Subject: Myoelectric hand for wearer trials

Hello,

We're a university group studying how people control artificial hands with their muscles. For our trials we need a myoelectric prosthetic right hand on a forearm socket. We'd build about 40 a year ourselves. It's a middle-priced product for us: grant money pays for it, but a weak grip would spoil the experiments.

Wearers must be able to make a fist, carry a bag, pinch and point, and use the thumb both beside and opposite the fingers. The hand should carry 1.5 kg on hooked fingers and 0.3 kg on the thumb, and pinch with 10 N between index finger and thumb. An empty fist should close within 3 seconds. People will lean on the palm with up to 100 N. If the power fails, the hand must not drop what it holds. The wearer sets the wrist's angle with the other hand, at least 75 degrees each way, and it must stay there under the rated load.

The hand should look natural: at most 200 mm from wrist to middle fingertip, and 90 mm across the palm without the thumb. Hand, socket and battery together should stay under 750 g.

Our reference limb is oval, about 64 by 54 mm near the socket's rim, and ends about 150 mm short of the wrist. We already use skin electrodes of 27 by 18 by 10 mm, which run on 5 to 19 V; two of them must rest against the limb's covering, with their gain adjustable on the wearer.

Use is indoors and dry, in sessions of two hours on one charge. One switch must cut all power, and the arm's electrodes and motors must be off while a charger is plugged in. We rewrite the control software often, so we need to reach the controller while the arm is worn.

Regards,
The trials team

---

**Ten newtons at the fingertip**

The pinch sizes the drives, not the bag. With 1.5 kg shared by four fingers, each carries 3.7 N about 34 mm from its knuckle, or 0.125 N m. A 10 N pinch acts at the index tip, 78 mm out. If one motor also curls the outer joint, the tip travels further per degree of knuckle, and my layout gives an effective arm of about 107 mm in the pinch. That asks for 1.07 N m at a knuckle in a finger 16 mm wide.

Pointing needs fingers that move separately, so each gets its own motor. A motor for every joint would mean eight for the fingers alone, so I couple the two joints. A steel coupler crosses the first segment from a fixed eye above the knuckle to a pin below the middle joint, and curls the tip as the knuckle turns.

I weigh three places for the drive. A 12 by 10 mm gearmotor at the knuckle gives 50 N mm at 1 A, so it would need another 21:1 reduction inside the finger. Motors in the empty forearm have room, but their cables would each pull about 120 N through a turning wrist. The third is a gearmotor in the palm on an M3 lead screw, whose nut pulls a link 9 mm from the knuckle axis. Its lead angle is 3.4 degrees against a friction angle of about 8 for a greased thread, so it locks itself. I take that one.

With a 50:1 gearbox and a 1 A limit, the nut pulls 50.4 N mm x 0.25 x 2 pi / 0.5 mm = 158 N. In the pinch the lever is 8.7 mm, and after 20 % for guide and links that leaves about 1.1 N m, or 10 N at the tip. A driver set to 1 A may trip as low as 0.8 A, though, which would leave 123 N and 8 N. A 75:1 gearbox would cure that, but at 410 rpm the 12.8 mm stroke takes 3.7 s. At 590 rpm it takes 2.6 s. I keep the speed and give the index finger's driver a current-sense resistor of 0.16 ohm instead of 0.2. Its limit is then 1 A at the lowest, for a bare 10 N, to be measured because the friction is estimated. Usually it is 1.25 A, for 202 N at the nut and 13 N at the tip.

With the other fingers at 1 A, five stalled motors would then pass the 3 A of the fuse and of the charging jack's contact. Those three fingers don't have to pinch, so they get 0.24 ohm, like the thumb: 0.83 A and 129 N usually, 0.67 A and 100 N at the lowest. Each pulls 18 % less in a fist than it would at 1 A, but fuse, jack and battery can stay small.

**Keeping the thrust out of gearboxes and plastic**

Small gearboxes don't like 202 N along the shaft. Each finger's lead screw therefore bears with its crowned tip on a hardened set screw in the front wall of a milled aluminium cradle. The cradle's lugs push on the knuckle block's lid, so the force returns to the knuckles by a short way. In the other direction a brass collar on the screw bears in a seat in the motor plate. The nuts run in the cradle with 0.06 mm of play. A print won't hold that, so the cradle is 6061, anodised for wear.

The links are 2 mm stainless 304. A 10 N push on a nearly straight index tip has an arm of about 121 mm against a lever of 6.1 mm, so the link sees 200 N. Its eye has 2.3 x 2 mm of metal beside the hole: 43 MPa.

The first segments are printed on their sides, so that this pull runs along the layers. The knuckle's main pin turns in a bronze bush. A torsion spring at each middle joint takes up the linkage's play.

**A thumb that can't borrow room from the palm**

The four motors stand 17 to 17.6 mm apart and are 10 mm wide, so the widest gap is 7.6 mm. A fifth motor won't go between them, and the thumb's hinge fills the heel below. The thumb carries its own motor in its long segment. Its nut travels only about 7.5 mm, so 75:1 is fast enough here: 195 N at the usual current limit and 151 N at the lowest. I estimate 13 N at the tip in the pinch even at the lowest, so the index finger sets the limit.

A sixth motor could swing the thumb from beside the fingers to opposite them, but it would cost mass and room for something done between grips. I leave that to the other hand: 70 degrees about a swivel along the arm, held by disc springs with an estimated 0.3 N m.

**Wrist and socket**

The aluminium wrist adapter has a 22 mm spigot that turns in a plate in the socket. A retaining ring keeps it on, and a dog-point screw stops it at 90 degrees each way. Disc springs press a brass shoe on it with 240 N; at a friction of 0.25 on shoe and opposite bore, that holds 2 x 0.25 x 240 N x 11 mm = 1.3 N m. A 1.5 kg load 40 mm off the axis asks for 0.59. The 17 mm bore passes the seven-wire harness with its plug on.

The 150 mm ahead of the limb holds battery, power board and a bought pin lock. The limb wears a silicone liner whose pin catches in that lock, and an oval inner socket keeps the arm from turning on it. The liner has conductive patches, so it needs no windows over the electrodes. Each electrode sits in a window of the socket, pressed inward by foam under a small holder with a hole over the gain trimmer.

**Power, leads and software**

All five motors stalled at their usual limits put 3.75 ohm x (1.25² + 4 x 0.83²) A² = 16 W into their windings. With drivers and electronics that makes about 20 W, or 2.7 A at 7.4 V, under the 3 A fuse. Drivers that trip high or a nearly empty pack could pass it, but only for the 0.3 s after which the controller switches a stalled motor off. A 1200 mAh pack allows a mean of 0.6 A over two hours. The charging jack's contact opens the return to arm and electrodes when a plug goes in, and one rocker switch cuts the supply. The thumb's lead crosses the swivel's axis, so that swivelling only bends it. The controller lies under the back cover; two screws free the cover, and a USB plug then reaches in over the palm's rim.

**Making forty**

Forty a year won't pay for moulds. Palm, cover, fingers and both sockets are printed in PETG; flat steel parts are laser-cut, with their pin holes finished by drill or reamer. Metal goes where it slides, bears thrust or holds an exact fit. Motors, electrodes, liner, lock, straight pins and screws are bought.

I build the fingers first, then motors, nuts and cradle, and pin them together under the knuckle block. That pack drops into the palm and three screws from below hold it, so the drives can be set on the bench. The hand then plugs into the socket. The hatch closes after every lead is in, and the back cover goes on last; both open again with the hand still on the arm.

**Check against the request**

- Size: met. The middle fingertip is 180 mm from the wrist, against 200, and the palm is 81 mm wide, against 90.
- Mass: to be weighed. My budget is 570 g, but the pieces add up to nearer 640 g, against 750.
- Bag, 1.5 kg: met by the drives. The worst lever is the closed middle finger's 5.9 mm, which still gives 100 N x 0.8 x 5.9 mm, less the spring, or 0.46 N m against 0.125.
- Thumb, 0.3 kg: met by the drive. At its segment's middle it asks for 0.10 N m, and the weakest position gives about 0.7. The swivel sees about 0.15 N m at most, against its estimated 0.3.
- Pinch, 10 N: to be measured. At the driver's lowest limit, 158 N x 0.8 x 8.7 mm, less the spring, gives 1.09 N m against 1.07, a bare 10 N on estimated friction; at the usual limit it is about 13 N. If it measures short, the pull link's lever must grow, for which the 2.6 s fist leaves a little room.
- Fist in 3 s: met, 2.6 s unloaded.
- Fist, pinch, pointing and both thumb positions: met, with 90 degrees at each separately driven knuckle and 70 at the thumb's swivel.
- Leaning with 100 N: to be tested. At 60 mm from the wrist it puts roughly 200 N into the screws above and below the adapter, and those sit in printed walls. The stress at their holes and in the palm's neck must be worked out before release, and the walls thickened if it is too high.
- Grip without power: met by the self-locking screws, at 3.4 degrees of lead against about 8 of friction.
- Wrist: met, 90 degrees each way against 75, and 1.3 N m estimated against 0.59. Wear of the shoe eats into that, so its screw needs resetting.
- Limb and electrodes: fit met for the reference limb, as the liner is about 64 by 54 mm inside near the rim, apart from the electrodes' flats; another limb needs a new inner socket. Gain is set through the holder, and the electrodes run from the 7.4 V pack through 470 ohms each. Whether a nearly empty pack still gives them 5 V isn't shown; their current must be measured, and the resistors made smaller if it doesn't.
- Two-hour charge: to be tested. If the mean current passes 0.6 A, the pack must grow.
- Single switch, dead while charging, controller within reach: met.
- Indoors and dry: met, but the joints are open, so water or grit will get in.
- Cost: not costed. Parts and printing for forty a year must be priced before release.

One more hazard and one more trade-off are mine. A straight finger stops on a printed toe only about 10 mm from its pivot, and I expect a lasting set at around 65 N on the tip, so this hand won't break a fall. A wearer who stumbles will reach out with it all the same, so the trials need clear floors and a warning to each wearer, and a hand that has taken a fall must be checked before it is worn again. The hazard stays open all the same: either the toe gets a metal core, or the trials team agrees to these limits, and I don't have their answer yet. The wrist is my own size and takes no standard unit.

design.py (build123d, millimetres) builds the pieces and their assembly, and ends with product, the parts list, where each made piece names the folder of its shop programs. Its other words: bodies: what moves as one, the first standing still; joins: how the copies of a body hold; joints: a tree, each at 0 in the pose drawn; stops: copies that meet at the end of a range; loops: pins that close a linkage; couples: gears, screws, belts and cables; springs: their two ends; cables: drawn only; order: each copy with the way it comes from, and how far; show: about six seconds of the product at work; stands: false if it is held, hung or bolted down; mounted: what a wall, door or bench holds; yearly: how many are made in a year; spec: the ratings, loads, sizes and flows of such a product; drives: what moves each axis; tools: tool points with their payload. Part 1 of 4:

FILE: design.py
import cmath
import functools
import math

from build123d import *


# Hand frame: X toward the fingers, Y toward the thumb, Z out of the back, origin in the middle of the wrist face.
ROLL, PITCH, WRIST_HEIGHT = 13, 5, 35.7

# Pins and screws
PIN, PIN_TIGHT, PIN_FREE = 2, 1.98, 2.1  # ISO 2338 dowel; its reamed seat, and its running hole
PIVOT, PIVOT_TIGHT, PIVOT_FREE = 2.5, 2.48, 2.6  # the knuckle's two pins
AXLE, AXLE_FREE = 3, 3.1
PIN_SLIP = 2.02  # a reamed seat that a pin leaves by hand
KNURL_L, KNURL_OVER = 2.5, 0.06  # a pin that only plastic holds is knurled at one end; the knurl is drawn smooth at its mean size
INSERT_LENGTH, INSERT_OVER = 4, 1  # a heat-set insert's hole is 1 wider than its thread; the knurl that melts into the wall is left off
CLEAR = {1.6: 1.8, 2: 2.4, 2.5: 2.9, 3: 3.4}
COUNTERBORE = {2: 4.3, 2.5: 5.1, 3: 6.2}
PITCHES = {1.6: 0.35, 2: 0.4, 2.5: 0.45, 3: 0.5, 4: 0.7, 5: 0.8, 6: 1, 8: 1.25}
SHEET = 2  # all links and plates
CLIP_GROOVE, CLIP_T, CLIP_PLAY, CLIP_TAIL = 2.3, 0.6, 0.1, 1.7  # DIN 6799 groove on a headed pin

# Rubber pads, glued into seats on the gripping faces
LONG_PAD, SHORT_PAD, PAD_T, PAD_CORNER = (14, 8), (10, 8), 1.5, 3
TIP_PAD_SINK, FLAT_PAD_SINK, TIP_PAD_BACK, THUMB_PAD_X = 1.1, 0.6, 9, (29.5, 45)
# Slope and place of the flat under each fingertip's dome, whose pad meets the thumb's round tip.
PINCH_PAD, PINCH_CORNER, FINGER_PINCH = (5.6, 8), 2.7, (10, 1.8 + 0.85j)
PALM_PAD_AT, PALM_PAD_Y, PALM_PAD_SLOPE = 62 - 12.8j, 9, 2

# Palm: x, top, crease y, crease z, half width, height of the widest line, bottom, fullness of the belly, how far its flanks are drawn in
# It is deepest at the heel, thins to the actuators' height over the hollow of the hand, and rounds up into the knuckles.
PALM_ROWS = [(0, 24.5, 18, 16.6, 24.5, 0, -24.5, 2, 0), (6, 24.5, 18, 16.6, 24.5, 0, -24.5, 2, 0), (13, 24.5, 24, 16.6, 29, 2, -25.5, 2.1, 0.4),
             (21, 24.3, 30.5, 16.6, 34.5, 4, -25.5, 2.3, 0.8), (29, 24.2, 34, 16.8, 38, 5, -23, 2.6, 0.8), (45, 24, 36, 17, 40, 5, -16, 2.9, 0.4),
             (56, 23.7, 36.8, 17.1, 40.3, 5, -13.7, 3, 0.1), (69, 23.2, 37.5, 17.2, 40.5, 5, -13.3, 3, 0), (78, 22.5, 38, 17.2, 40.5, 5, -9.8, 2.8, 0),
             (85, 21.9, 38, 17, 40.5, 5, -2, 2.4, 0), (90, 21.5, 38, 16.8, 40.5, 5, 0, 2.2, 0)]
BELLY = [(165, 0), (148, 0.1), (132, 0.13), (116, 0.07), (102, 0.02)]  # angle from the back, share by which the flank is drawn in
BELLY_STEPS = [-64, -59, -54, -46, -37, -28, -18, -8, 0, 8, 18, 28, 37, 46, 54, 59, 64]  # distance round the section at each of its points
PALM_WALL, CREASE_BLEND, SPLIT_Z, ROOM_FROM, ROOM_TO = 2, 2.4, 6.5, 7, 64
SEAM_X, SEAM_R, SEAM_GAP = 72.4, 210, 0.6
TONGUE_W, TONGUE_Z, TONGUE_T, TONGUE_REACH = 12, 18.6, 1.5, 2
TAB_X, TAB_Y, TAB_H, TAB_LEAN, TAB_WALL = (30, 36), (33.7, 35.9), 3, 1.2, 2.7  # they pass the wrist's bending load from palm to cover
NECK_X, NECK_Y, RIB_Y, ENCODER_PLAY = 25.7, 24.3, 32.7, 0.6  # the neck's thick walls; the ribs under the tabs; the neck's room round the outer encoders
BUTTON_X, BUTTON_D, BUTTON_H, LAMP_AT, LAMP_HOLE = 33.5, 3.5, 10.5, (33.5, 6.6), 1.2
WEB_Y = 19.3  # midway between the guides of an inner and an outer finger's nut
BLOCK_SCREWS, BLOCK_SEAT_Z, BLOCK_SCREW_L = [(76.5, y) for y in (-WEB_Y, 0, WEB_Y)], -5.6, 16
PALM_FRONT = 84.3  # the palm's front rim ends in a flat, not in a feather edge
KEEL_FROM, KEEL_T, KEEL_Z = 30, 1.8, -4  # a rib between the middle actuators stiffens the floor
STEP_BLEND = 4  # the knuckle block's front slants from the outer fingers' seats to the inner ones'

# Fingers: knuckle x, y, z, first segment, tip, side on which the pull link lies. A finger's own frame has its origin on the knuckle axis.
FINGERS = {"index": (92.5, 32, 8.5, 35, 43, -1), "middle": (95.5, 11, 12, 40, 44.5, 1), "ring": (95.5, -11, 12, 35, 44.5, -1), "little": (92.5, -32, 8.5, 32, 41, 1)}
FLEX, DRAWN_FLEX = 90, 3
FINGER_HALF, FINGER_TOP, FINGER_BOTTOM, CHEEK_R, FORK_HALF = 7.9, 6.6, -10, 4.2, 4.5
BORE_TOP, BORE_BOTTOM, BORE_R, SCOOP_REAR, SCOOP_FRONT = 4.5, -7.8, 2.5, 13.5, 8.5
FLOOR_FRONT = 11  # so far behind the middle joint the first segment's floor ends square, and not in a feather edge
EYE, LEVER, TIP_ARM, TIP_PIN = 6 + 2.5j, 6.4 - 6.4j, 4.7 - 4.7j, 19 - 0.6j  # x + z j: coupler's fixed eye, pull link's pin, coupler's pin on the tip, cross pin
EYE_R, COUPLER_HALF, COUPLER_BOW = 2.8, 1.6, 1.1
LEVER_BOSS_R, LEVER_BOSS_HALF, LEVER_BOSS_END = 2.6, 7.5, 14 - 2.5j  # a boss under the first segment carries the pull link's pin, and runs out toward the tip
LINK_LENGTH, LONG_LINK_LENGTH, LINK_OFFSET, LINK_EYE_R, LINK_WAY = 26.5, 29.5, 2, 2.2, 3  # pull links of the outer and the inner fingers
PLATE_GAP, PLATE_R, TANG_TOP, TANG_BOTTOM, TANG_END = 4.4, 4.3, 2.3, -3.5, 22.4
SEAT_X, POST_HALF, TENON, TENON_DEPTH, TENON_Z, SEAT_WALL = -6.5, 4.2, 6.4, 3, 3.5, 7
TENON_PLAY, DOWEL_Z, DOWEL_L = (0.2, 0.35), 10, 8  # a dowel in the fin clocks the knuckle about its tenon
# The straight finger stops on the toe of its knuckle
STOP_X, STOP_Z, TOE_T, TOE_CORNER = (8.5, 12), -3.4, 1.8, 2.5
BUSH_D, BUSH_SEAT, BUSH_BORE, BUSH_WALL = 4, 3.97, 2.55, 1.1  # it spreads a sideways knock over the post
# x, half width, bottom, top
TIP_ROWS = [(4, 6.8, -10, 4.4), (7.5, 7.7, -10.6, 5.7), (11, 7.9, -10.6, 6.2), (20, 7.6, -8, 6.2), (28, 7.3, -9.6, 4.2), (35, 6.9, -12.4, 1), (39.5, 6.3, -14.2, -1.8)]
TIP_ROOT, TIP_DOME, TIP_BEND_X, TIP_DROOP = 4.7, 5, 20, 0.5
FIN_ROWS = [(-6.5, 4.1, 2, 14.2), (-1.5, 3.9, 2.5, 12.2), (3, 2.9, 3.5, 9), (5, 1.6, 5, 7.4)]
FIN_ROOT_ROWS = [(-13.5, 1.8, 6, 11.4), (-12, 3, 4.5, 12.7), (-6, 4.1, 2, 14.3)]
# A finger's spring gives 4 N mm when straight and 7.4 when shut
SPRING_WIRE, SPRING_R, SPRING_PITCH, SPRING_COILS, SPRING_LEGS, SPRING_PRELOAD = 0.4, 2, 0.45, 9, (13, 10), 105

# The fingers' actuators lie side by side in the palm: an N20 gearmotor turns an M3 lead screw, whose nut runs in the cradle and pulls the link.
DRIVE_X, DRIVE_Z, SCREW_TO_LINK, FINGER_SPINDLE_L = 51, 3.3, 4.2, 25  # the motors' faces and axes
FINGER_NUT, FINGER_NUT_NOSE, FINGER_NUT_BACK, FINGER_NUT_SLOT = (8, 10, 6), 2, 3, (2.2, 4.5)  # its pin lies so far from its front, and the screw from its back
FINGER_NUT_PIN_L, FINGER_NUT_PIN_SUNK = 5, 0.15
CRADLE_HALF, CRADLE_Z, CRADLE_CORNERS, CRADLE_PLAY, GUIDE_CORNER = 34.5, -1.5, (0.5, 3), 0.2, 1.5
# The grip presses each lead screw's crowned tip on a hardened set screw in the cradle's front wall, which keeps the thrust off the gearbox.
THRUST_WALL, THRUST_SCREW, CROWN_R = 3.5, (3, 3), 4  # screw: thread, length
# The open stop, or a push on a digit's back, drives its lead screw the other way: a collar on the screw then bears in a seat in front of the gearbox.
THRUST_COLLAR, THRUST_SEAT_D, THRUST_SEAT_Z = (5, 1.4), 5.3, 0.8  # the seat's floor lies so far from the motor's face
# The knuckle block's lid closes the guides, and the cradle's lugs bear on its rear edge.
CRADLE_LUG, LID_T, CRADLE_SEATS = (3, 2), 2.5, [(63, y) for y in (-WEB_Y, WEB_Y)]
MOTOR_PLATE, MOTOR_PLATE_CORNER, PLATE_SCREWS, PLATE_TAP_L, PLATE_DRILL_L = (62, 14), 4, (-18.2, 0, 18.2), 5, 6.5

# Thumb: swivel frame has X along the arm, Y outward along the bracket, Z along the thumb's pins.
SWIVEL_Y, SWIVEL_Z, SWIVEL_DROP, SWIVEL_RANGE = 16, -19, 16.5, 70  # swivel
HINGE_X, HINGE_GAP, HINGE_R, HINGE_BACK, GAP_CORNER, HINGE_PLAY = (7.5, 28.5), (12, 23), 4, 5, 2, 0.3
SWIVEL_PIN_X, SWIVEL_PIN_L, SWIVEL_PIN_THREAD = 1.5, 10, 4  # ISO 2342 shank screw, which unscrews from the wrist face
LEAD_SLOT = (9, 3.6)  # the thumb's lead crosses the swivel's axis, so that swivelling only bends it; the slot passes its plug
# The swivel's screw turns with the bracket and draws it onto the palm with 240 N: 0.3 N m of friction against at most 0.15 of weight and pinch.
CLAMP_X, CLAMP_SCREW_L, CLAMP_BOSS_R, CLAMP_SUNK = 34, 12, 5.4, 5
WASHER_D, WASHER_T, SWIVEL_PAIRS = 7, 0.5, 2
DISC_D, DISC_BORE, DISC_T, DISC_PAIR, DISC_PAIR_FREE = 6, 3.2, 0.3, 0.65, 0.75  # height of a nested pair of disc springs under 240 N, and free
THUMB_BASE, THUMB_ANGLE, THUMB_LENGTH, THUMB_RANGE = 24 + 19.6j, 30, 68.5, (-32, 28)
THUMB_HALF, THUMB_FORK, THUMB_INNER, THUMB_CHAMFER, THUMB_MOUTH = 8, 4.3, -10.5, 0.9, (53, 59.5)  # the front fork opens there, on the inner and the outer side
THUMB_EYE, THUMB_CRANK, THUMB_ARM, THUMB_TIP_PIN = 2 + 7j, -7.5j, -1 - 7j, 13 - 2j  # the bracket's two pins in the segment's frame; the tip's two in its own
THUMB_BOSS_D, THUMB_HEAD_D, THUMB_HEAD_H, BRACKET_BOSS_R, BRACKET_EYE_R, BRACKET_PIN_L = 6.6, 5.6, 1.2, 4, 2.7, 6
THUMB_COUPLER_Z, THUMB_COUPLER_R, THUMB_ARM_PIN_L, THUMB_SPACER = -6.3, 2.7, 10, (3.2, 7, 2)  # the coupler passes under the motor; the spacer fills the motor's way in
THUMB_BACK, THUMB_BACK_R = (22 - 0.2j, 60.5 - 1.1j), 8  # centres of the rounds at both ends of the segment's outer side
THUMB_END_R = 4.6
STRIP_L, STRIP_TOE, STRIP_W, STRIP_T, STRIP_BEND_R, STRIP_CORNER, STRIP_SCREW = 39.6, 8, 14, 0.5, 1, 2, 5.5  # steel strip on that side; its screw from the rear end
STRIP_INSERT = 2.5  # it ends inside the wall over the motor
THUMB_TIP_ROWS = [(4, 7, -9, 5), (11, 7.4, -8.4, 5.4), (17, 7.8, -7.3, 5.3), (22, 7.8, -6, 4.7)]
THUMB_TIP_ROOT, THUMB_DOME, THUMB_FULLNESS = 5.2, 7, 2.4
THUMB_TIP_PIN_L, THUMB_TIP_PIN_Z, THUMB_TIP_FLOOR = 12, -7.3, 5.4  # the tip's pin goes into a blind hole from the underside
# The thumb's drive lies in its segment: an N20 gearmotor turns an M3 lead screw, whose nut pulls on the bracket through a link.
MOTOR_AT, MOTOR_SIZE, MOTOR_BUSH, MOTOR_PLAY = (23.5, -1.4, 1.1), (12, 10), (4, 0.7), 0.2  # middle of its face, in the segment's frame
GEARBOX_L, CAN_L, ENCODER_T, ENCODER_CAP = 9, 15, 1, (8, 3.5)
SPINDLE_D, SPINDLE_L, BULKHEAD_T, MOTOR_SCREW, MOTOR_SCREW_PITCH, MOTOR_TAP_L = 3, 18, 1.5, (1.6, 3, 3), 9, 2  # screw: thread, length, head
NUT_SIZE, NUT_OFFSET, NUT_EDGE, NUT_SLOT = (7, 9.4, 6), 5, 1.8, (2.2, 4.3)  # its pin lies so far from the screw, and from the slotted side
# The nut runs between the flanks of a steel cradle, which take the link's tilting moment off screw and print
NUT_PLAY, NUT_THREAD_L, NUT_DROP = 0.06, 3, 0.5  # its middle lies so far under the screw
# That cradle is bonded into the segment and carries the motor on its bulkhead
THUMB_CRADLE_Y, THUMB_CRADLE_Z, THUMB_GUIDE_Z, THUMB_GUIDE_CORNER = (-9.4, 5.2), (-4, 4.15), (-2.5, -0.5), 1
THUMB_STOP_RELIEF = 2  # the segment's outer wall stands back, so that the bracket's eye stops on steel
THUMB_LINK_L, THUMB_LINK_R = 14, 2.2
# The thumb's lead screw bears with its tip on a hardened plate round the bracket's boss
THRUST_PLATE_T, THRUST_PLATE_R, THRUST_PLATE_PLAY, THRUST_TAIL = 4, 4.5, 0.1, (20, 2.5)
THRUST_TAIL_RELIEF = 0.3  # the tail stands back from the guide's flank, so that the cradle alone guides the nut
MOTOR_LEAD_D, THUMB_LEAD_Z, THUMB_LEAD_WAY = 1.6, 4.2, 2  # its groove lies under the steel strip

# Wrist: the adapter's spigot plugs into the end plate and turns there against a friction screw.
ADAPTER_D, ADAPTER_L, ADAPTER_CUP, ADAPTER_FLOOR, FLANGE_D, FLANGE_L, BOSS_D = 38, 7, 29, 2, 41, 1, 24
SPIGOT_D, SPIGOT_PLAY, SPIGOT_BORE, WRIST_RANGE = 22, 0.1, 17, 90  # the bore passes the harness's plug
# A DIN 471 ring behind the end plate keeps the hand on the arm.
CIRCLIP_GROOVE, CIRCLIP_GROOVE_W, CIRCLIP_T, CIRCLIP_B, CIRCLIP_LUG, END_PLAY, SPIGOT_TAIL = 21, 1.3, 1.2, 2.8, 4.2, 0.15, 3.5
DOG_D, DOG_L, DOG_SLOT, SET_SCREW_L = 2.5, 2.25, 3.1, 8
# The friction screw squeezes disc springs by 0.5, which press a brass shoe onto the spigot with 240 N. That holds 1.3 N m
STOP_SCREW, FRICTION_SCREW = (-15.3, 180, 4), (-10, 225, 8)  # x, angle from the back, thread
SHOE_D, SHOE_L, SHOE_STEM, SHOE_GUIDE, FRICTION_THREAD_R, WRIST_PAIRS = 6.7, 3.5, (3, 2.8), 6.8, 15.2, 5
WRIST_SCREW_X, WRIST_SCREW_L, COVER_SCREWS, PALM_SCREWS = 4, 8, (-46, 46), (-112, 112, -162, 162)
WRIST_SCREWS = [(angle, 2, 22.4) for angle in COVER_SCREWS] + [(angle, 2.5, 23) for angle in PALM_SCREWS]  # angle, thread, radius of the seat
RING_D, RING_L, RING_PLAY, RING_BORE, RING_WEB = 52, 4, 0.3, 44, 1.2
LIGHT_D, LIGHT_BORE, LIGHT_T, LIGHT_SCREW_R, LIGHT_LEAD_Z, LIGHT_LEAD_D = 43, 25, 0.8, 17, 19, 5.5
END_D, END_L, END_WEB, END_RECESS, END_HUB, SPOKE_ARC = 53, 15, 3, 49, 31, 64  # a spoke across the recess takes the friction screw

# Socket frame: X along its own axis, electrodes on Z, panels on Y.
SOCKET_X, SOCKET_YAW, SOCKET_PITCH, SOCKET_TWIST = -10, 5, -1, 17
SOCKET_L, SOCKET_R, SOCKET_TAPER, SOCKET_WALL = 220, 29.7, 0.043, 1.8
COLLAR_R, COLLAR_FRONT, COLLAR_REAR, GLUE, BOND = 31, -2, -14, 0.05, 0.15  # glue under the panels; epoxy round the end plate and the inner socket
COLLAR_GROOVE_X, COLLAR_GROOVE_R = -8.5, 0.6
PANEL_FROM, PANEL_TO, PANEL_ARC, PANEL_AT, PANEL_T = 45, 194, 94, 85, 0.6
# Inner socket: s, half height, half width. It is oval, so that it can't turn on the limb
LIMB_ROWS = [(138, 13, 13), (143, 20.5, 18.5), (150, 27, 23.5), (158, 31.8, 27.3), (166, 34.3, 29.3), (198, 35.8, 30.8), (216, 36.6, 36.2), (224, 37, 37)]
INNER_WALL, INNER_RIM, RIM_S, LAND_S, LAND_ARC = 2, 2.3, 214, (162, 198), 64  # it is bonded at its rim, and on a land all round each window
# The arm hangs on a silicone liner that is rolled onto the limb
LINER_T, LINER_PLAY, LINER_END = 1.5, 0.1, 6
LOCK_S, LOCK_D, LOCK_L, LOCK_NOSE, LOCK_PIN_D, LOCK_PIN_L, LOCK_THREAD_L = 136, 24, 14, (9, 8), 6, 19, 4
RELEASE_S, RELEASE_D, RELEASE_CAP, RELEASE_TRAVEL, RELEASE_TIP = 129, 4, (10, 2.5), 4, 6
ELECTRODE, ELECTRODE_S, ELECTRODE_SINK, PEG_D, PEG_L = (27, 18, 10), 180, 7.3, 2.5, 1.5
# The inner socket's bore is flattened flush with each electrode's case, and a ramp leads the liner onto that flat
CONTACT_H, FLAT_REAR, RAMP_L, RAMP_H = 0.4, 15.5, 22.5, 4
HOLDER, HOLDER_WALL, HOLDER_ROOF, PAD = (33.6, 22.4, 7.8), 1.6, 3.1, (16, 14, 3)  # the foam is squeezed by a third
HOLDER_BAR, HOLDER_BAR_PITCH, HOLDER_LEDGE, HOLDER_LEDGE_T = (4, 12, 0.8), 7, (27, 27), 1.8
HOLDER_EAR, HOLDER_SCREW_AT, HOLDER_SCREW_SEAT, SHORT_INSERT = (7, 39), 24, 1.6, 3
GAIN_X, GAIN_D = -11.5, 3  # way to the electrode's gain trimmer
LEAD_S, LEAD_Y, LEAD_D, LEAD_HOLE = 151, 4, 1.5, 6  # where an electrode's lead enters the socket; its plug passes the hole before the grommet goes in
HATCH_S, HATCH_ARC, HATCH_T, HATCH_CORNER, HATCH_GAP, HATCH_SCREWS = (13, 102), 95, 2.2, 7, 0.2, (17, 98)
OPENING_S, OPENING_ARC, LEDGE_T, LEDGE_ARC = (21, 94), 88, 1.4, 108
WELL_S, WELL_W, WELL_Z, WELL_WALL, SWITCH_S, SWITCH_HOLE = (106, 136), 24, -28.5, 2, 114, (12.9, 19.2)  # switch and release button lie sunk
BATTERY, BATTERY_S, BATTERY_Z, RAIL_W, RAIL_H, CLASP_W, CLASP_T, CLASP_BARB = (53, 34, 13), 49.5, -22.5, 4, 4, 14, 1.3, 0.4
JACK_S, JACK_Z, JACK_D, JACK_FLANGE, JACK_PANEL, JACK_NUT = 85.6, -31, 8, 10, 2, (13, 4)

# Boards
BOARD_Z, BOARD_T, BOARD_SCREWS, BOARD_POST_D = 13.8, 1.2, [(34.4, -17.3), (34.4, 17.3)], 6.2
BOARD_OUTLINE = [(11.8, 19), (13.3, 20.5), (37, 20.5), (39.5, 15), (70, 15), (70, 5), (74.6, 5)]
# The controller module lies flat under the board. With the cover off, a micro-USB plug reaches it over the palm's rim on the thumb's side.
NANO_X, NANO_SIZE, USB_SOCKET, USB_OVERHANG = 21.8, (17.8, 43.2, 1.6), (7.5, 5.6, 2.6), 1
POWER_S, POWER_SIZE, POWER_Z, POWER_T, POWER_SCREWS, POST_D = 57.5, (68, 36), 18, 1.6, [(x, y) for x in (-30.5, 30.5) for y in (-14.5, 14.5)], 6.4
LEAD_SOCKETS = {"index": (62, 11.5), "middle": (48, 11.5), "ring": (48, -11.5), "little": (62, -11.5), "thumb": (NANO_X, -15)}  # on the control board
HARNESS_X, PH_PITCH, XH_PITCH, VH_PITCH, MICRO_FIT_PITCH, SH_PITCH, LIGHT_PITCH = 23, 2, 2.5, 3.96, 3, 1, 3.6
# On the power board: x, y, and the height of the mated plug. Battery, switch and charger each have a plug of another family.
PLUGS = {"battery": (-30, 4.8, 9.8), "switch": (-28, -5.8, 16.5), "charger": (-19.5, 13.6, 17.6), "hand": (30, 0, 9.5),
         "upper electrode": (-6, -14.5, 9.5), "lower electrode": (5.5, 14.5, 9.5), "light": (21, -14, 9.5)}

UP, DOWN, AHEAD, BACK, LEFT, RIGHT = (0, 0, 1), (0, 0, -1), (1, 0, 0), (-1, 0, 0), (0, 1, 0), (0, -1, 0)
CUT, COMMON = Mode.SUBTRACT, Mode.INTERSECT
ON_FLOOR = (Align.CENTER, Align.CENTER, Align.MIN)


# ---------------------------------------------------------------- shapes that several pieces share
def smooth(rows, count):
    """Rows at even steps of x, on curves that pass through the given ones and never overshoot them."""
    rates = [[(v - u) / (b[0] - a[0]) for u, v in zip(a, b)] for a, b in zip(rows, rows[1:])]
    slopes = [rates[0], *([2 * p * q / (p + q) if p * q > 0 else 0 for p, q in zip(a, b)] for a, b in zip(rates, rates[1:])), rates[-1]]
    out = []
    for i in range(count):
        x = rows[0][0] + (rows[-1][0] - rows[0][0]) * i / (count - 1)
        k = max(j for j in range(len(rows) - 1) if rows[j][0] <= x + 1e-9)
        h = rows[k + 1][0] - rows[k][0]
        t = (x - rows[k][0]) / h
        out.append([(1 + 2 * t) * (1 - t) ** 2 * a + t * (1 - t) ** 2 * h * p + t * t * (3 - 2 * t) * b + t * t * (t - 1) * h * q
                    for a, b, p, q in zip(rows[k], rows[k + 1], slopes[k], slopes[k + 1])])
    return out


def full(angle, n):
    """The point of a unit superellipse at an angle from its top."""
    s, c = math.sin(math.radians(angle)), math.cos(math.radians(angle))
    r = (abs(s) ** n + abs(c) ** n) ** (-1 / n)
    return r * s, r * c


def oval(x, half, z0, z1, above=2.3, below=2.3):
    """A rounded section across X."""
    units = [full(180 + 22.5 * k, above if 4 < k < 12 else below) for k in range(16)]
    points = [Vector(x, half * y, (z0 + z1) / 2 + (z1 - z0) / 2 * z) for y, z in units]
    return Wire([Edge.make_spline(points, periodic=True, parameters=list(range(17)))])


def digit(rows, droop, dome=TIP_DOME, n=2.3):
    """The outside of a fingertip: its rows, closed by a dome."""
    rows = smooth(rows, 11)
    x, half, z0, z1 = rows[-1]
    for angle in (26, 46, 62, 75, 84):
        f, ahead = math.cos(math.radians(angle)), dome * math.sin(math.radians(angle))
        mid = (z0 + z1) / 2 - droop * ahead
        rows.append((x + ahead, half * f, mid - (z1 - z0) / 2 * f, mid + (z1 - z0) / 2 * f))
    return Solid.make_loft([oval(*r, n, n) for r in rows])


def palm_section(x, top, crease_y, crease_z, half, mid, bottom, n, hollow):
    """An arched back, a blended crease at each side, and the belly."""
    back = Edge.make_three_point_arc((x, -crease_y, crease_z), (x, 0, top), (x, crease_y, crease_z))
    side = Edge.make_tangent_arc((x, half, mid), (0, 0, 1), (x, crease_y, crease_z))
    on_side, on_back = 1 - CREASE_BLEND / side.length, 1 - CREASE_BLEND / back.length
    flip = lambda v: Vector(v.X, -v.Y, v.Z)
    spread = math.sqrt((mid - bottom) / half)  # keeps the points of a shallow belly apart
    rays = [(turned(1, angle), share) for angle, share in BELLY]
    units = [(full(heading(complex(ray.real, ray.imag * spread)), n), 1 - share * hollow) for ray, share in rays]
    flank = [*(Vector(x, half * y * f, mid + (mid - bottom) * z * f) for (y, z), f in units), side @ 0, side @ (on_side / 2), side @ on_side]
    ends, ways = [side @ on_side, back @ on_back], [side % on_side, -(back % on_back)]
    return Wire([Edge.make_spline([*map(flip, flank[::-1]), Vector(x, 0, bottom), *flank], parameters=BELLY_STEPS),
                 Edge.make_spline(ends, ways),
                 Edge.make_spline([back @ (on_back + (1 - 2 * on_back) * k / 4) for k in range(5)], parameters=list(range(5))),
                 Edge.make_spline([flip(p) for p in ends[::-1]], [-flip(w) for w in ways[::-1]])])


@functools.cache
def palm_skin():
    return Solid.make_loft([palm_section(*r) for r in smooth(PALM_ROWS, 19)])


@functools.cache
def palm_room():
    rows, inner = smooth(PALM_ROWS, 19), []
    for before, (x, top, crease_y, crease_z, half, mid, bottom, n, hollow), after in zip(rows, rows[1:], rows[2:17]):
        wall = PALM_WALL * math.hypot(1, (after[4] - before[4]) / (after[0] - before[0]))
        inner.append((x, top - PALM_WALL, crease_y - 0.85 * wall, crease_z - 0.8 * PALM_WALL, half - wall, mid, bottom + PALM_WALL, n, hollow))
    return Solid.make_loft([palm_section(*r) for r in inner])


def box(x, y, z):
    """A block between two values on each axis."""
    (x0, x1), (y0, y1), (z0, z1) = sorted(x), sorted(y), sorted(z)
    return Solid.make_box(x1 - x0, y1 - y0, z1 - z0, Plane((x0, y0, z0)))


def rod(a, b, d):
    a, b = Vector(a), Vector(b)
    return Solid.make_cylinder(d / 2, (b - a).length, Plane(a, z_dir=b - a))


def both(size):
    return -size, size


def xy(point):
    return point.real, point.imag


def turned(point, angle):
    return point * cmath.rect(1, math.radians(angle))


def heading(point):
    return math.degrees(cmath.phase(point))


def meet(a, ra, b, rb):
    """The point at ra from a and rb from b, on the left of the way from a to b."""
    d = abs(b - a)
    return a + turned(ra * (b - a) / d, math.degrees(math.acos((ra * ra + d * d - rb * rb) / (2 * ra * d))))


def belt(*wheels):
    """The face inside a belt laid counter-clockwise round circles (centre, radius); a negative radius is an inside corner."""
    runs = []
    for (a, ra), (b, rb) in zip(wheels, wheels[1:] + wheels[:1]):
        out = turned((b - a) / abs(b - a), -math.degrees(math.acos((ra - rb) / abs(b - a))))
        runs.append((a + ra * out, b + rb * out))
    edges = []
    for (start, end), (following, _) in zip(runs, runs[1:] + runs[:1]):
        edges += [Edge.make_line(xy(start), xy(end)), Edge.make_tangent_arc(xy(end), xy(end - start), xy(following))]
    return Face(Wire(edges))


def insert_hole(mouth, way, thread):
    return rod(mouth, Vector(mouth) + Vector(way) * (INSERT_LENGTH + 1.5), thread + INSERT_OVER)


def screw_hole(seat, way, thread, depth, sunk):
    """A clearance hole from the head's seat along the screw, and the counterbore behind it."""
    seat, way = Vector(seat), Vector(way)
    return [rod(seat, seat + way * depth, CLEAR[thread]), rod(seat, seat - way * sunk, COUNTERBORE[thread])]


def radial(angle):
    """The way out from the arm's axis, at an angle from the back toward the thumb."""
    return Vector(0, math.sin(math.radians(angle)), math.cos(math.radians(angle)))


def wrist_screw(angle, radius):
    return Vector(WRIST_SCREW_X, 0, 0) + radial(angle) * radius, -radial(angle)


def wrist_screw_holes(angles):
    return [hole for angle, d, radius in WRIST_SCREWS if angle in angles for hole in screw_hole(*wrist_screw(angle, radius), d, 5, 5)]


def slab(size, corner, z0, z1):
    """A rectangle with round corners, between two heights."""
    block = box(both(size[0] / 2), both(size[1] / 2), (z0, z1))
    return block.fillet(corner, block.edges().filter_by(Axis.Z))


def pad_seat(size):
    """z = 0 is its floor."""
    return slab((size[0] + 0.3, size[1] + 0.3), PAD_CORNER + 0.15, 0, 4)


def flat_plate(outline, holes, thickness=SHEET):
    with BuildPart() as part:
        with BuildSketch():
            add(outline)
            for centre, d in holes:
                with Locations(xy(centre)):
                    Circle(d / 2, mode=CUT)
        extrude(amount=thickness)
    return part.part


# ---------------------------------------------------------------- frames and linkages
POSE = Pos(0, 0, WRIST_HEIGHT) * Rot(0, PITCH, 0) * Rot(ROLL, 0, 0)
SWIVEL = Pos(0, SWIVEL_Y, SWIVEL_Z) * Rot(-SWIVEL_DROP, 0, 0)
THUMB = SWIVEL * Pos(xy(THUMB_BASE)) * Rot(0, 0, THUMB_ANGLE)
THUMB_TIP = THUMB * Pos(THUMB_LENGTH, 0, 0)
THUMB_MOTOR = Location(Plane(MOTOR_AT, x_dir=LEFT, z_dir=BACK))  # in the segment's frame; its Z is the lead screw
SOCKET = Pos(SOCKET_X, 0, 0) * Rot(0, SOCKET_PITCH, SOCKET_YAW) * Rot(SOCKET_TWIST, 0, 0)
BEHIND_WRIST = Rot(0, 90, 0)  # a turned piece's Z lies along the arm
SOCKET_SLOPE = math.degrees(math.atan(SOCKET_TAPER))
LEAD_WAY = SWIVEL * Pos(sum(HINGE_GAP) / 2, 0, 0) * Rot(90 - SWIVEL_RANGE / 2, 0, 0)  # its Z leads into the palm
COVER_PIVOT = complex(SEAM_X, TONGUE_Z + TONGUE_T)
THRUST_X = DRIVE_X + FINGER_SPINDLE_L
CRADLE_X = DRIVE_X + SHEET, THRUST_X + THRUST_WALL
LID_X, GUIDE_FLOOR, GUIDE_W = CRADLE_X[0] + CRADLE_LUG[0], DRIVE_Z - (FINGER_NUT[2] + NUT_PLAY) / 2, FINGER_NUT[1] + NUT_PLAY
MOTOR_FACES = Pos(DRIVE_X, 0, DRIVE_Z) * BEHIND_WRIST  # its Z lies along the fingers' lead screws


def coupler_length(first):
    return round(abs(first + TIP_ARM - EYE), 1)


def middle_flex(first, flex):
    """How far the middle joint is bent when the knuckle is bent by flex."""
    return -heading((meet(first, abs(TIP_ARM), turned(EYE, flex), coupler_length(first)) - first) / TIP_ARM)


def nut_pin(flex):
    """Where the nut's pin lies in the thumb's segment, when the thumb is closed by flex."""
    crank, y = turned(THUMB_CRANK, flex), MOTOR_AT[1] - NUT_OFFSET
    return complex(crank.real + math.sqrt(THUMB_LINK_L ** 2 - (crank.imag - y) ** 2), y)


def at(point, y=0, angle=0):
    """A place in a finger's plane, turned upward by angle."""
    return Pos(point.real, y, point.imag) * Rot(0, -angle, 0)


def beneath(point, y=0, angle=0):
    """The place of a pad under a face in a finger's plane."""
    return at(point, y, angle) * Rot(180, 0, 0)


def tip_pad(rows):
    """It lies along a tip's underside, just behind the dome."""
    rear, front = (complex(x, z0) for x, _, z0, _ in (rows[-3], rows[-1]))
    slope = heading(front - rear)
    return beneath(front + turned(complex(-TIP_PAD_BACK, TIP_PAD_SINK), slope), 0, slope)


def pinch_pad(rows, slope, place):
    x, _, z0, _ = rows[-1]
    return beneath(complex(x, z0) + turned(place, slope), 0, slope)


def tip_seats(rows, pinch):
    return [tip_pad(rows) * pad_seat(LONG_PAD), pinch_pad(rows, *pinch) * box((-PINCH_PAD[0] / 2 - 0.15, 10), both(10), (0, 6))]


def segment_pad(length):
    return beneath(complex(length / 2 - 1.5, FINGER_BOTTOM + FLAT_PAD_SINK))


PALM_PADS = [beneath(PALM_PAD_AT, y, PALM_PAD_SLOPE) for y in both(PALM_PAD_Y)]


class Finger:
    """The frames of one finger as drawn."""

    def __init__(self, name, x, y, z, length, tip_length, side):
        self.name, self.x, self.y, self.z, self.length, self.tip_length, self.side = name, x, y, z, length, tip_length, side
        self.inner, self.out = abs(y) < 20, math.copysign(1, y)
        self.link_y, self.link_length = y + side * LINK_OFFSET, LONG_LINK_LENGTH if self.inner else LINK_LENGTH
        self.screw_y = self.link_y - self.out * SCREW_TO_LINK
        self.guide_y = self.screw_y + self.out * (FINGER_NUT[1] / 2 - FINGER_NUT_BACK)
        self.middle = middle_flex(length, DRAWN_FLEX)
        self.knuckle = Pos(x, y, z)
        self.first = self.knuckle * at(0j, 0, -DRAWN_FLEX)
        self.tip = self.first * at(length + 0j, 0, -self.middle)
        arm = turned(length + turned(TIP_ARM, -self.middle), -DRAWN_FLEX)
        self.coupler = self.knuckle * at(EYE, 0, heading(arm - EYE))
        eye = self.nut_eye(DRAWN_FLEX)
        self.link = at(eye, self.link_y, heading(self.lever_eye(DRAWN_FLEX) - eye))
        self.nut = at(eye, self.screw_y) * Rot(180 * (y < 0), 0, 0)
        self.motor = MOTOR_FACES * Pos(0, self.screw_y, 0)

    def lever_eye(self, flex):
        return complex(self.x, self.z) + turned(LEVER, -flex)

    def nut_eye(self, flex):
        pin = self.lever_eye(flex)
        return complex(pin.real - math.sqrt(self.link_length ** 2 - (pin.imag - DRIVE_Z) ** 2), DRIVE_Z)

    def stroke(self, start, end):
        """How far the nut is drawn back between two angles of the knuckle."""
        return (self.nut_eye(start) - self.nut_eye(end)).real


HAND = INDEX, MIDDLE, RING, LITTLE = [Finger(name, *sizes) for name, sizes in FINGERS.items()]


# ---------------------------------------------------------------- palm
def cradle_outline(grown=0):
    (rear, front), (small, large) = CRADLE_X, CRADLE_CORNERS
    corners = [(rear + small, -1, small), (front - large, -1, large), (front - large, 1, large), (rear + small, 1, small)]
    return belt(*((complex(x, side * (CRADLE_HALF - r)), r + grown) for x, side, r in corners))


def encoder_rooms():
    """The outer motors' encoders reach into the neck's walls."""
    half, rear = ENCODER_CAP[0] / 2 + ENCODER_PLAY, -GEARBOX_L - CAN_L - ENCODER_T
    return [f.motor * slab((2 * half, 2 * half), 1, rear - ENCODER_CAP[1] - ENCODER_PLAY, rear) for f in (INDEX, LITTLE)]


def finger_room(f, headroom=0.8):
    """What a finger and its link need of the palm's front."""
    recess = [(SEAT_X, 20), (SEAT_X, -1), (-11.2, -8.6), (-11.2, -50), (10, -50), (10, 20)]
    y0, y1 = (0, (MIDDLE.y + INDEX.y) / 2) if f.inner else ((MIDDLE.y + INDEX.y) / 2, 50)
    front = Solid.extrude(Face(Wire.make_polygon([(f.x + x, f.out * y0, f.z + z) for x, z in recess])), (0, f.out * (y1 - y0), 0))
    way = box((THRUST_X, f.x), (f.link_y - LINK_WAY / 2, f.link_y + LINK_WAY / 2), (CRADLE_Z, f.lever_eye(0).imag + LINK_EYE_R + headroom))
    return [front, way]


def behind_seam(gap):
    return rod((SEAM_X - SEAM_R, 0, 0), (SEAM_X - SEAM_R, 0, 40), 2 * (SEAM_R - gap))


def adapter_seat(behind_flange=0):
    return [rod((-1, 0, 0), (ADAPTER_L + 0.2, 0, 0), ADAPTER_D + 0.2), rod((-1, 0, 0), (FLANGE_L + behind_flange, 0, 0), FLANGE_D + 0.4)]


def swivel_room():
    """The recess in which the thumb's bracket swings, in the swivel's frame; its two flanks are the stops."""
    with BuildPart() as room:
        with BuildSketch(Plane.YZ.offset(HINGE_X[0] - HINGE_PLAY)):
            low = [turned(p, -SWIVEL_RANGE) for p in (complex(40, -HINGE_R), complex(0, -HINGE_R))]
            Polygon((0, HINGE_R), xy(low[1]), xy(low[0]), (40, HINGE_R), align=None)
            Circle(HINGE_R + 0.3)
        extrude(amount=HINGE_X[1] - HINGE_X[0] + HINGE_PLAY)
    return room.part


def tabs(play=0):
    """Their front faces lean, as the cover swings down about its tongue."""
    (rear, front), (inner, outer), top = TAB_X, TAB_Y, SPLIT_Z + TAB_H + 2 * play
    outline = [(rear - play, SPLIT_Z), (front + play, SPLIT_Z), (front + play - TAB_LEAN, top), (rear - play, top)]
    return [Solid.extrude(Face(Wire.make_polygon([(x, side * (inner - play), z) for x, z in outline])), (0, side * (outer - inner + 2 * play), 0)) for side in (-1, 1)]


def tab_bosses(z):
    """The neck's thick walls, and the ribs under the tabs."""
    return [box((0, x), (side * y, side * 50), z) for x, y in ((NECK_X, NECK_Y), (TAB_X[1] + TAB_WALL, RIB_Y)) for side in (-1, 1)]

def make_palm():
    mouth = CLAMP_X + CLAMP_SUNK
    hinge_housing = box((0, ROOM_TO), (SWIVEL_Y - 6, 50), (-40, SWIVEL_Z + 6.5))
    keel = box((KEEL_FROM, ROOM_TO + 1), both(KEEL_T / 2), (-40, KEEL_Z))
    post_ribs = [rod((x, y, -40), (x, y, KEEL_Z), 7.5).fuse(box((NECK_X - TAB_WALL, x + 3.75), (y, 3 * y), (-40, KEEL_Z))) for x, y in BOARD_SCREWS]
    # the swivel's screw lies sunk in the front of the heel, where a key reaches it along the hollow of the hand
    clamp_boss = revolved([(0, HINGE_X[1]), (CLAMP_BOSS_R, HINGE_X[1]), (CLAMP_BOSS_R, mouth - 2), (CLAMP_BOSS_R - 0.6, mouth), (0, mouth)])
    swivel = [SWIVEL * swivel_room(), SWIVEL * rod((-1, 0, 0), (CLAMP_X, 0, 0), AXLE_FREE), SWIVEL * rod((CLAMP_X, 0, 0), (90, 0, 0), WASHER_D + 0.4),
              LEAD_WAY * slab(LEAD_SLOT, 1, 0, 14)]
    screw_holes = [*(insert_hole((x, y, BOARD_Z), DOWN, 2) for x, y in BOARD_SCREWS), *wrist_screw_holes(PALM_SCREWS),
                   *(hole for x, y in BLOCK_SCREWS for hole in screw_hole((x, y, BLOCK_SEAT_Z), UP, 2.5, BLOCK_SCREW_L, 35))]
    with BuildPart() as room:
        add(palm_room())
        add(box((ROOM_FROM, ROOM_TO), both(50), (-40, 12)), mode=COMMON)
        add([hinge_housing, keel, *post_ribs, *tab_bosses((-40, 20))], mode=CUT)
    with BuildPart() as palm:
        add(palm_skin())
        add(SWIVEL * rod((0, 0, 0), (HINGE_X[0] + 1, 0, 0), 2 * HINGE_R - 1))
        add(SWIVEL * BEHIND_WRIST * clamp_boss)
        add([box((-1, 100), both(50), (SPLIT_Z, 40)), box((PALM_FRONT, 100), both(50), both(40))], mode=CUT)
        add(room.part, mode=CUT)
        add(tabs())
        add([rod((x, y, KEEL_Z), (x, y, BOARD_Z), BOARD_POST_D) for x, y in BOARD_SCREWS])
        with BuildSketch(Plane.XY.offset(CRADLE_Z)):
            add(cradle_outline(CRADLE_PLAY))
        extrude(amount=SPLIT_Z - CRADLE_Z, mode=CUT)
        add([*adapter_seat(), *encoder_rooms(), *(cut for f in HAND for cut in finger_room(f, 5))], mode=CUT)
        add([*swivel, *screw_holes, *(place * pad_seat(SHORT_PAD) for place in PALM_PADS)], mode=CUT)
    return palm.part


def make_back_cover():
    with BuildPart() as room:
        add(palm_room())
        add(box((ROOM_FROM, 90), both(50), (0, 40)), mode=COMMON)
        add([box((SEAM_X - 4.5, 90), both(TONGUE_W / 2), (TONGUE_Z, 40)), *tab_bosses((-1, 40))], mode=CUT)
    with BuildPart() as cover:
        add(palm_skin())
        add(box((-1, 90), both(50), (SPLIT_Z, 40)), mode=COMMON)
        add(room.part, mode=CUT)
        add(behind_seam(SEAM_GAP), mode=COMMON)
        add(box((SEAM_X - 2, SEAM_X + TONGUE_REACH), both(TONGUE_W / 2), (TONGUE_Z, TONGUE_Z + TONGUE_T)))
        # its rear face is an arc about the tongue, so that it swings up past the light ring
        add(across(COVER_PIVOT, 50, 2 * SEAM_X - 0.2), mode=COMMON)
        add([*adapter_seat(0.5), *tabs(0.2), *wrist_screw_holes(COVER_SCREWS)], mode=CUT)
        add(encoder_rooms(), mode=CUT)
        add([rod((BUTTON_X, 0, 15), (BUTTON_X, 0, 30), BUTTON_D + 0.8), rod((*LAMP_AT, 15), (*LAMP_AT, 30), LAMP_HOLE)], mode=CUT)
    return cover.part


def make_knuckle_block():
    with BuildPart() as block:
        add(palm_skin())
        add(box((60, 100), both(50), (SPLIT_Z, 40)), mode=COMMON)
        add(behind_seam(0), mode=CUT)
        add(box((LID_X, SEAM_X + 1), both(CRADLE_HALF), (SPLIT_Z, SPLIT_Z + LID_T)))
        add([f.knuckle * Solid.make_loft([oval(*r, 2, 2) for r in FIN_ROOT_ROWS]) for f in HAND])
        add([cut for f in HAND for cut in finger_room(f)], mode=CUT)
        with BuildSketch(Plane.XY.offset(SPLIT_Z)):
            step = (MIDDLE.y + INDEX.y) / 2
            Polygon((INDEX.x + SEAT_X, step), (MIDDLE.x + SEAT_X, step - STEP_BLEND), (MIDDLE.x + SEAT_X, step), align=None)
            mirror(about=Plane.XZ)
        extrude(amount=20, dir=UP, mode=CUT)
        with BuildSketch(*(Plane((f.x + SEAT_X, f.y, f.z + TENON_Z), x_dir=LEFT, z_dir=AHEAD) for f in HAND)):
            RectangleRounded(TENON + TENON_PLAY[0], TENON + TENON_PLAY[1], 1.5)
        extrude(amount=-TENON_DEPTH, mode=CUT)  # the knuckle's insert bears on this floor
        add([hole for f in HAND for hole in screw_hole((f.x + SEAT_X - SEAT_WALL, f.y, f.z + TENON_Z), AHEAD, 2.5, 5, 15)], mode=CUT)
        add([f.knuckle * rod((SEAT_X, 0, DOWEL_Z), (SEAT_X - DOWEL_L / 2 - 0.6, 0, DOWEL_Z), PIN_SLIP) for f in HAND], mode=CUT)
        add(box((60, SEAM_X + TONGUE_REACH + 0.7), both(TONGUE_W / 2 + 0.2), (TONGUE_Z - 1, TONGUE_Z + TONGUE_T + 0.15)), mode=CUT)
        tab_x, tab_y = BOARD_OUTLINE[-1]
        add(box((60, tab_x + 0.4), both(tab_y + 0.3), (BOARD_Z - 0.1, BOARD_Z + BOARD_T + 0.2)), mode=CUT)
        add([insert_hole((x, y, SPLIT_Z), UP, 2.5) for x, y in BLOCK_SCREWS], mode=CUT)
        add([rod((x, y, SPLIT_Z), (x, y, SPLIT_Z + LID_T), CLEAR[2.5]) for x, y in CRADLE_SEATS], mode=CUT)
    return block.part


LINK_WAY_X = THRUST_X - FINGER_NUT_NOSE  # from here on a link may dip below the guide's floor


def make_actuator_cradle():
    rear, front = CRADLE_X
    with BuildPart() as cradle:
        with BuildSketch(Plane.XY.offset(CRADLE_Z)):
            add(cradle_outline())
        extrude(amount=SPLIT_Z + CRADLE_LUG[1] - CRADLE_Z)
        add(box((LID_X, front), both(CRADLE_HALF), (SPLIT_Z, 20)), mode=CUT)
        with BuildSketch(Plane.XY.offset(GUIDE_FLOOR)):
            with Locations(*((THRUST_X, f.guide_y) for f in HAND)):
                RectangleRounded(FINGER_SPINDLE_L, GUIDE_W, GUIDE_CORNER, align=(Align.MAX, Align.CENTER))
        extrude(amount=20, mode=CUT)
        with BuildSketch(Plane.XY.offset(CRADLE_Z)):
            with Locations(*((front, f.link_y) for f in HAND)):
                SlotCenterToCenter(2 * (front - LINK_WAY_X), LINK_WAY)
            with Locations(*BLOCK_SCREWS):
                Circle(CLEAR[2.5] / 2)
            with Locations(*CRADLE_SEATS):
                Circle(2.5 / 2)
        extrude(amount=20, mode=CUT)
        add([rod((THRUST_X, f.screw_y, DRIVE_Z), (front, f.screw_y, DRIVE_Z), THRUST_SCREW[0]) for f in HAND], mode=CUT)
        for d, depth in ((2.5, PLATE_TAP_L), (2.5 - PITCHES[2.5], PLATE_DRILL_L)):
            add([rod((rear, y, DRIVE_Z), (rear + depth, y, DRIVE_Z), d) for y in PLATE_SCREWS], mode=CUT)
    return cradle.part


FINGER_MOTOR_SEATS = [(x, f.screw_y, SHEET) for f in HAND for x in both(MOTOR_SCREW_PITCH / 2)]


def make_motor_plate():
    """z = 0 is the face that the motors stand on."""
    thread_d, _, head = MOTOR_SCREW
    with BuildPart() as plate:
        with BuildSketch():
            RectangleRounded(*MOTOR_PLATE, MOTOR_PLATE_CORNER, rotation=90)
            with Locations(*((0, f.screw_y) for f in HAND)):
                Circle((MOTOR_BUSH[0] + MOTOR_PLAY) / 2, mode=CUT)
            with Locations(*((0, y) for y in PLATE_SCREWS)):
                Circle(CLEAR[2.5] / 2, mode=CUT)
        extrude(amount=SHEET)
        with Locations(*FINGER_MOTOR_SEATS):
            CounterSinkHole(CLEAR[thread_d] / 2, head / 2, counter_sink_angle=90)
        with Locations(*((0, f.screw_y, THRUST_SEAT_Z) for f in HAND)):
            Cylinder(THRUST_SEAT_D / 2, SHEET, align=ON_FLOOR, mode=CUT)
    return plate.part


def make_thrust_collar():
    return tube(SPINDLE_D, THRUST_COLLAR[0], 0, THRUST_COLLAR[1])


FINGER_THREAD_X = FINGER_NUT_NOSE - FINGER_NUT[0], FINGER_NUT_NOSE - FINGER_NUT[0] + NUT_THREAD_L


def make_finger_nut():
    """A length of flat bar, threaded at its rear end only; the lead screw lies along X, and the link's pin along Y."""
    (_, width, height), (slot, depth) = FINGER_NUT, FINGER_NUT_SLOT
    with BuildPart() as nut:
        with Locations((FINGER_NUT_NOSE, -FINGER_NUT_BACK)):
            Box(*FINGER_NUT, align=(Align.MAX, Align.MIN, Align.CENTER))
        with Locations((FINGER_NUT_NOSE, SCREW_TO_LINK)):
            Box(depth, slot, height, align=(Align.MAX, Align.CENTER, Align.CENTER), mode=CUT)
        for x, d in zip(FINGER_THREAD_X, (SPINDLE_D, CLEAR[SPINDLE_D])):
            add(rod((x, 0, 0), (FINGER_NUT_NOSE, 0, 0), d), mode=CUT)
        add(rod((0, 0, 0), (0, width - FINGER_NUT_BACK, 0), PIN_TIGHT), mode=CUT)
    return nut.part


# ---------------------------------------------------------------- fingers
def across(point, half, d):
    return rod((point.real, -half, point.imag), (point.real, half, point.imag), d)


def make_knuckle():
    heel, toe = STOP_X
    with BuildPart() as knuckle:
        with BuildSketch(Plane.XZ):
            Polygon((SEAT_X, -1), (-1.2, -3.1), (1.5, -3), (heel - 0.5, -3), (heel, STOP_Z), (toe, STOP_Z), (toe, STOP_Z + TOE_T), (heel, 4.1), (6, 5.5), (SEAT_X, 7.5), align=None)
            Circle(3.4)
            with Locations(xy(EYE)):
                Circle(3)
        extrude(amount=POST_HALF, both=True)
        with BuildSketch():
            RectangleRounded(2 * toe, 2 * POST_HALF, TOE_CORNER)
        extrude(amount=10, both=True, mode=COMMON)
        add(Solid.make_loft([oval(*r, 2, 2) for r in FIN_ROWS]))
        with BuildSketch(Plane.YZ.offset(SEAT_X)):
            with Locations((0, 4.1)):
                RectangleRounded(12.6, 6.2, 2)
        extrude(amount=1.9)
        with BuildSketch(Plane.YZ.offset(SEAT_X)):
            with Locations((0, TENON_Z)):
                RectangleRounded(TENON, TENON, 1.5)
        extrude(amount=-TENON_DEPTH)
        chamfer(faces().sort_by(Axis.X)[0].edges(), 0.4)
        with BuildSketch(Plane.XZ):
            Polygon((2, -5), (toe + 1, -5), (toe + 1, 5.8), (4.6, 5.8), (2, 3.5), align=None)
            Circle(BUSH_D / 2 + BUSH_WALL, mode=CUT)
        extrude(amount=SHEET / 2 + 0.3, both=True, mode=CUT)
        add([across(0j, 10, BUSH_SEAT), across(EYE, 10, PIVOT_TIGHT), rod((SEAT_X, 0, DOWEL_Z), (SEAT_X + DOWEL_L / 2 + 0.6, 0, DOWEL_Z), PIN_TIGHT)], mode=CUT)
        add(insert_hole((SEAT_X - TENON_DEPTH, 0, TENON_Z), (1, 0, 0), 2.5), mode=CUT)
    return knuckle.part


def make_knuckle_bush():
    bore, r, length = BUSH_BORE / 2, BUSH_D / 2, 2 * POST_HALF
    return revolved([(bore, 0), (r, 0), (r, length - 0.3), (r - 0.3, length), (bore, length)])


def first_segment(length, side):
    ledge = STOP_X[1] + 0.5
    with BuildPart() as segment:
        extrude(Face(oval(-5, FINGER_HALF, FINGER_BOTTOM, FINGER_TOP, 2.3, 2.8)), length + 10, dir=AHEAD)
        # side view: round cheeks, a scoop above each, and reliefs below for the palm and the bent tip
        with BuildSketch(Plane.XZ):
            Polygon((-0.3, CHEEK_R - 0.1), (-2.2, -3.5), (9.8, -11), (length - 12.7, -11), (length - 11.4, -9), (length - 5.3, -4.3), (length, 0.1 - CHEEK_R),
                    (length + 0.5, CHEEK_R - 0.1), (length - SCOOP_FRONT + 1.5, 4.7), (length - SCOOP_FRONT - 4, 7), (SCOOP_REAR + 4, 7), (SCOOP_REAR - 3, 4.7), align=None)
            with Locations((0, 0), (length, 0)):
                Circle(CHEEK_R)
        extrude(amount=10, both=True, mode=COMMON)
        with BuildSketch(Plane.XZ):
            add(belt(*((centre, LEVER_BOSS_R) for centre in (0j, LEVER, LEVER_BOSS_END))))
        extrude(amount=LEVER_BOSS_HALF, both=True)
        with BuildSketch(Plane.YZ.offset(ledge)):
            with Locations((0, (BORE_TOP + BORE_BOTTOM) / 2)):
                RectangleRounded(2 * FORK_HALF, BORE_TOP - BORE_BOTTOM, BORE_R)
        extrude(amount=length, mode=CUT)
        with BuildSketch(Plane.XY.offset(STOP_Z)):
            SlotOverall(2 * SCOOP_REAR, 2 * FORK_HALF)
            with Locations((length, 0)):
                SlotOverall(2 * SCOOP_FRONT, 2 * FORK_HALF)
        extrude(amount=15, mode=CUT)
        add([box((-5, 3.9), both(FORK_HALF), (-11, 5)), box((0, ledge), both(FORK_HALF), (STOP_Z, 3))], mode=CUT)
        add(box((length - FLOOR_FRONT, length + 5), both(FORK_HALF), (-11, 2)), mode=CUT)
        # the pull link's slot ends under the ledge that meets the knuckle's toe
        with BuildSketch(Plane.XZ.offset(-side * LINK_OFFSET)):
            add(belt((LEVER, LINK_EYE_R + 0.4), *((LEVER - turned(LINK_LENGTH, flex), 2 * LINK_EYE_R) for flex in (0, FLEX))))
            Rectangle(STOP_X[0], -LEVER.imag, align=(Align.MIN, Align.MAX))
        extrude(amount=SHEET / 2 + 0.3, both=True, mode=CUT)
        add([across(0j, 10, PIVOT_TIGHT), *(across(point, 10, PIN_TIGHT) for point in (length + 0j, LEVER)), segment_pad(length) * pad_seat(SHORT_PAD)], mode=CUT)
    return segment.part


def make_first_segment():
    return first_segment(INDEX.length, INDEX.side)


def make_long_first_segment():
    return first_segment(MIDDLE.length, MIDDLE.side)


def make_short_first_segment():
    return first_segment(LITTLE.length, LITTLE.side)


def plate_slots(x, z):
    return [box(x, (side * (PLATE_GAP / 2 - 0.1), side * (PLATE_GAP / 2 + SHEET + 0.1)), z) for side in (-1, 1)]


def tip_rows(length):
    stretch = (length - TIP_DOME - TIP_BEND_X) / (TIP_ROWS[-1][0] - TIP_BEND_X)
    rows = []
    for x, half, z0, z1 in TIP_ROWS:
        bent = max(x - TIP_BEND_X, 0) * (1 - stretch)
        rows.append((x - bent, half, z0 + bent * 0.9, z1 + bent * 0.9))
    return rows


def fingertip(length):
    rows = tip_rows(length)
    with BuildPart() as tip:
        add(digit(rows, TIP_DROOP))
        with BuildSketch(Plane.XZ):
            Polygon((0, 8), (0, -12), (10.2, -12), (TIP_ROOT, -5), (TIP_ROOT, 8), align=None)
        extrude(amount=10, both=True, mode=CUT)
        add(plate_slots((0, TANG_END + 0.4), (TANG_BOTTOM - 0.1, TANG_TOP + 0.1)), mode=CUT)
        add(box((0, TIP_ARM.real + 4.3), both(PLATE_GAP / 2 + SHEET + 0.1), (TIP_ARM.imag - 3, TANG_BOTTOM + 1)), mode=CUT)
        add(box((0, SPRING_LEGS[1] + 1), both(PLATE_GAP / 2), (-3, SPRING_R + SPRING_WIRE / 2)), mode=CUT)
        add([across(TIP_PIN, 10, PIN_TIGHT), *tip_seats(rows, FINGER_PINCH)], mode=CUT)
    return tip.part


def make_fingertip():
    return fingertip(MIDDLE.tip_length)


def make_index_fingertip():
    return fingertip(INDEX.tip_length)


def make_little_fingertip():
    return fingertip(LITTLE.tip_length)


def rubber_pad(size, corner=PAD_CORNER):
    with BuildPart() as pad:
        with BuildSketch():
            RectangleRounded(*size, corner)
        extrude(amount=PAD_T)
    return pad.part


def make_long_pad():
    return rubber_pad(LONG_PAD)


def make_short_pad():
    return rubber_pad(SHORT_PAD)


def make_pinch_pad():
    return rubber_pad(PINCH_PAD, PINCH_CORNER)


def make_tip_plate():
    outline = belt((0j, PLATE_R), (TIP_ARM, 2.7), (complex(8.7, TANG_BOTTOM - 1), -1), (complex(TANG_END - 2, TANG_BOTTOM + 2), 2),
                   (complex(TANG_END - 2, TANG_TOP - 2), 2), (complex(4.5, TANG_TOP + 1), -1))
    return flat_plate(outline, [(0j, PIN_FREE), (TIP_ARM, PIN_TIGHT), (TIP_PIN, PIN_TIGHT)])


def coupler(first):
    """It bows under the middle joint's spring."""
    length = coupler_length(first)
    knee, neck, side = complex(length - 7, -COUPLER_BOW), 2.5, (COUPLER_HALF + 2.5) * 1j
    outline = belt((0j, EYE_R), (3.9 - 0.15j - side, -neck), (knee, COUPLER_HALF), (length - 2.9 - 0.5j - side, -neck), (length + 0j, EYE_R - 0.2),
                   (length - 4.6 - 0.9j + side, -neck), (3.9 - 0.15j + side, -neck))
    return flat_plate(outline, [(0j, PIVOT_FREE), (length + 0j, PIN_FREE)])


def make_coupler():
    return coupler(INDEX.length)


def make_long_coupler():
    return coupler(MIDDLE.length)


def make_short_coupler():
    return coupler(LITTLE.length)


def make_pull_link():
    return waisted_link(LINK_LENGTH, LINK_EYE_R)


def make_long_pull_link():
    return waisted_link(LONG_LINK_LENGTH, LINK_EYE_R)


def pin_profile(grip, head_d, head_h):
    """A headed pin for a clip: radius and z, from the tip to the crown; z = 0 is the underside of the head."""
    r, groove, head, clip = AXLE / 2, CLIP_GROOVE / 2, head_d / 2, -grip - CLIP_PLAY
    return [(0, clip - CLIP_TAIL), (r - 0.3, clip - CLIP_TAIL), (r, clip - CLIP_TAIL + 0.3), (r, clip - CLIP_T - 0.05), (groove, clip - CLIP_T - 0.05), (groove, clip), (r, clip),
            (r, 0), (head, 0), (head, 0.6 * head_h), (head - 0.6 * head_h, head_h), (0, head_h)]


def torsion_spring(wire, radius, pitch, sweep_angle, legs):
    """Wound counter-clockwise about Z: the first leg runs along +Y into the coil at +X."""
    height = pitch * sweep_angle / 360
    with BuildPart() as spring:
        with BuildLine() as path:
            coil = Helix(pitch, height, radius)
            # the legs leave the coil's slope and end level with it
            TangentArc(coil @ 0, leg_tip(radius, pitch, sweep_angle, -legs[0]), tangent=-(coil % 0))
            TangentArc(coil @ 1, leg_tip(radius, pitch, sweep_angle, legs[1]), tangent=coil % 1)
        for edge in sorted(path.edges(), key=lambda e: -e.length):
            with BuildSketch(Plane(edge @ 0, z_dir=edge % 0)):
                Circle(wire / 2)
            sweep(path=edge, is_frenet=True)
    return spring.part


def leg_tip(radius, pitch, sweep_angle, length):
    """The end of a spring's first leg (length negative) or of its second."""
    angle = sweep_angle * (length > 0)
    return Vector(radius, length, pitch * angle / 360).rotate(Axis.Z, angle)
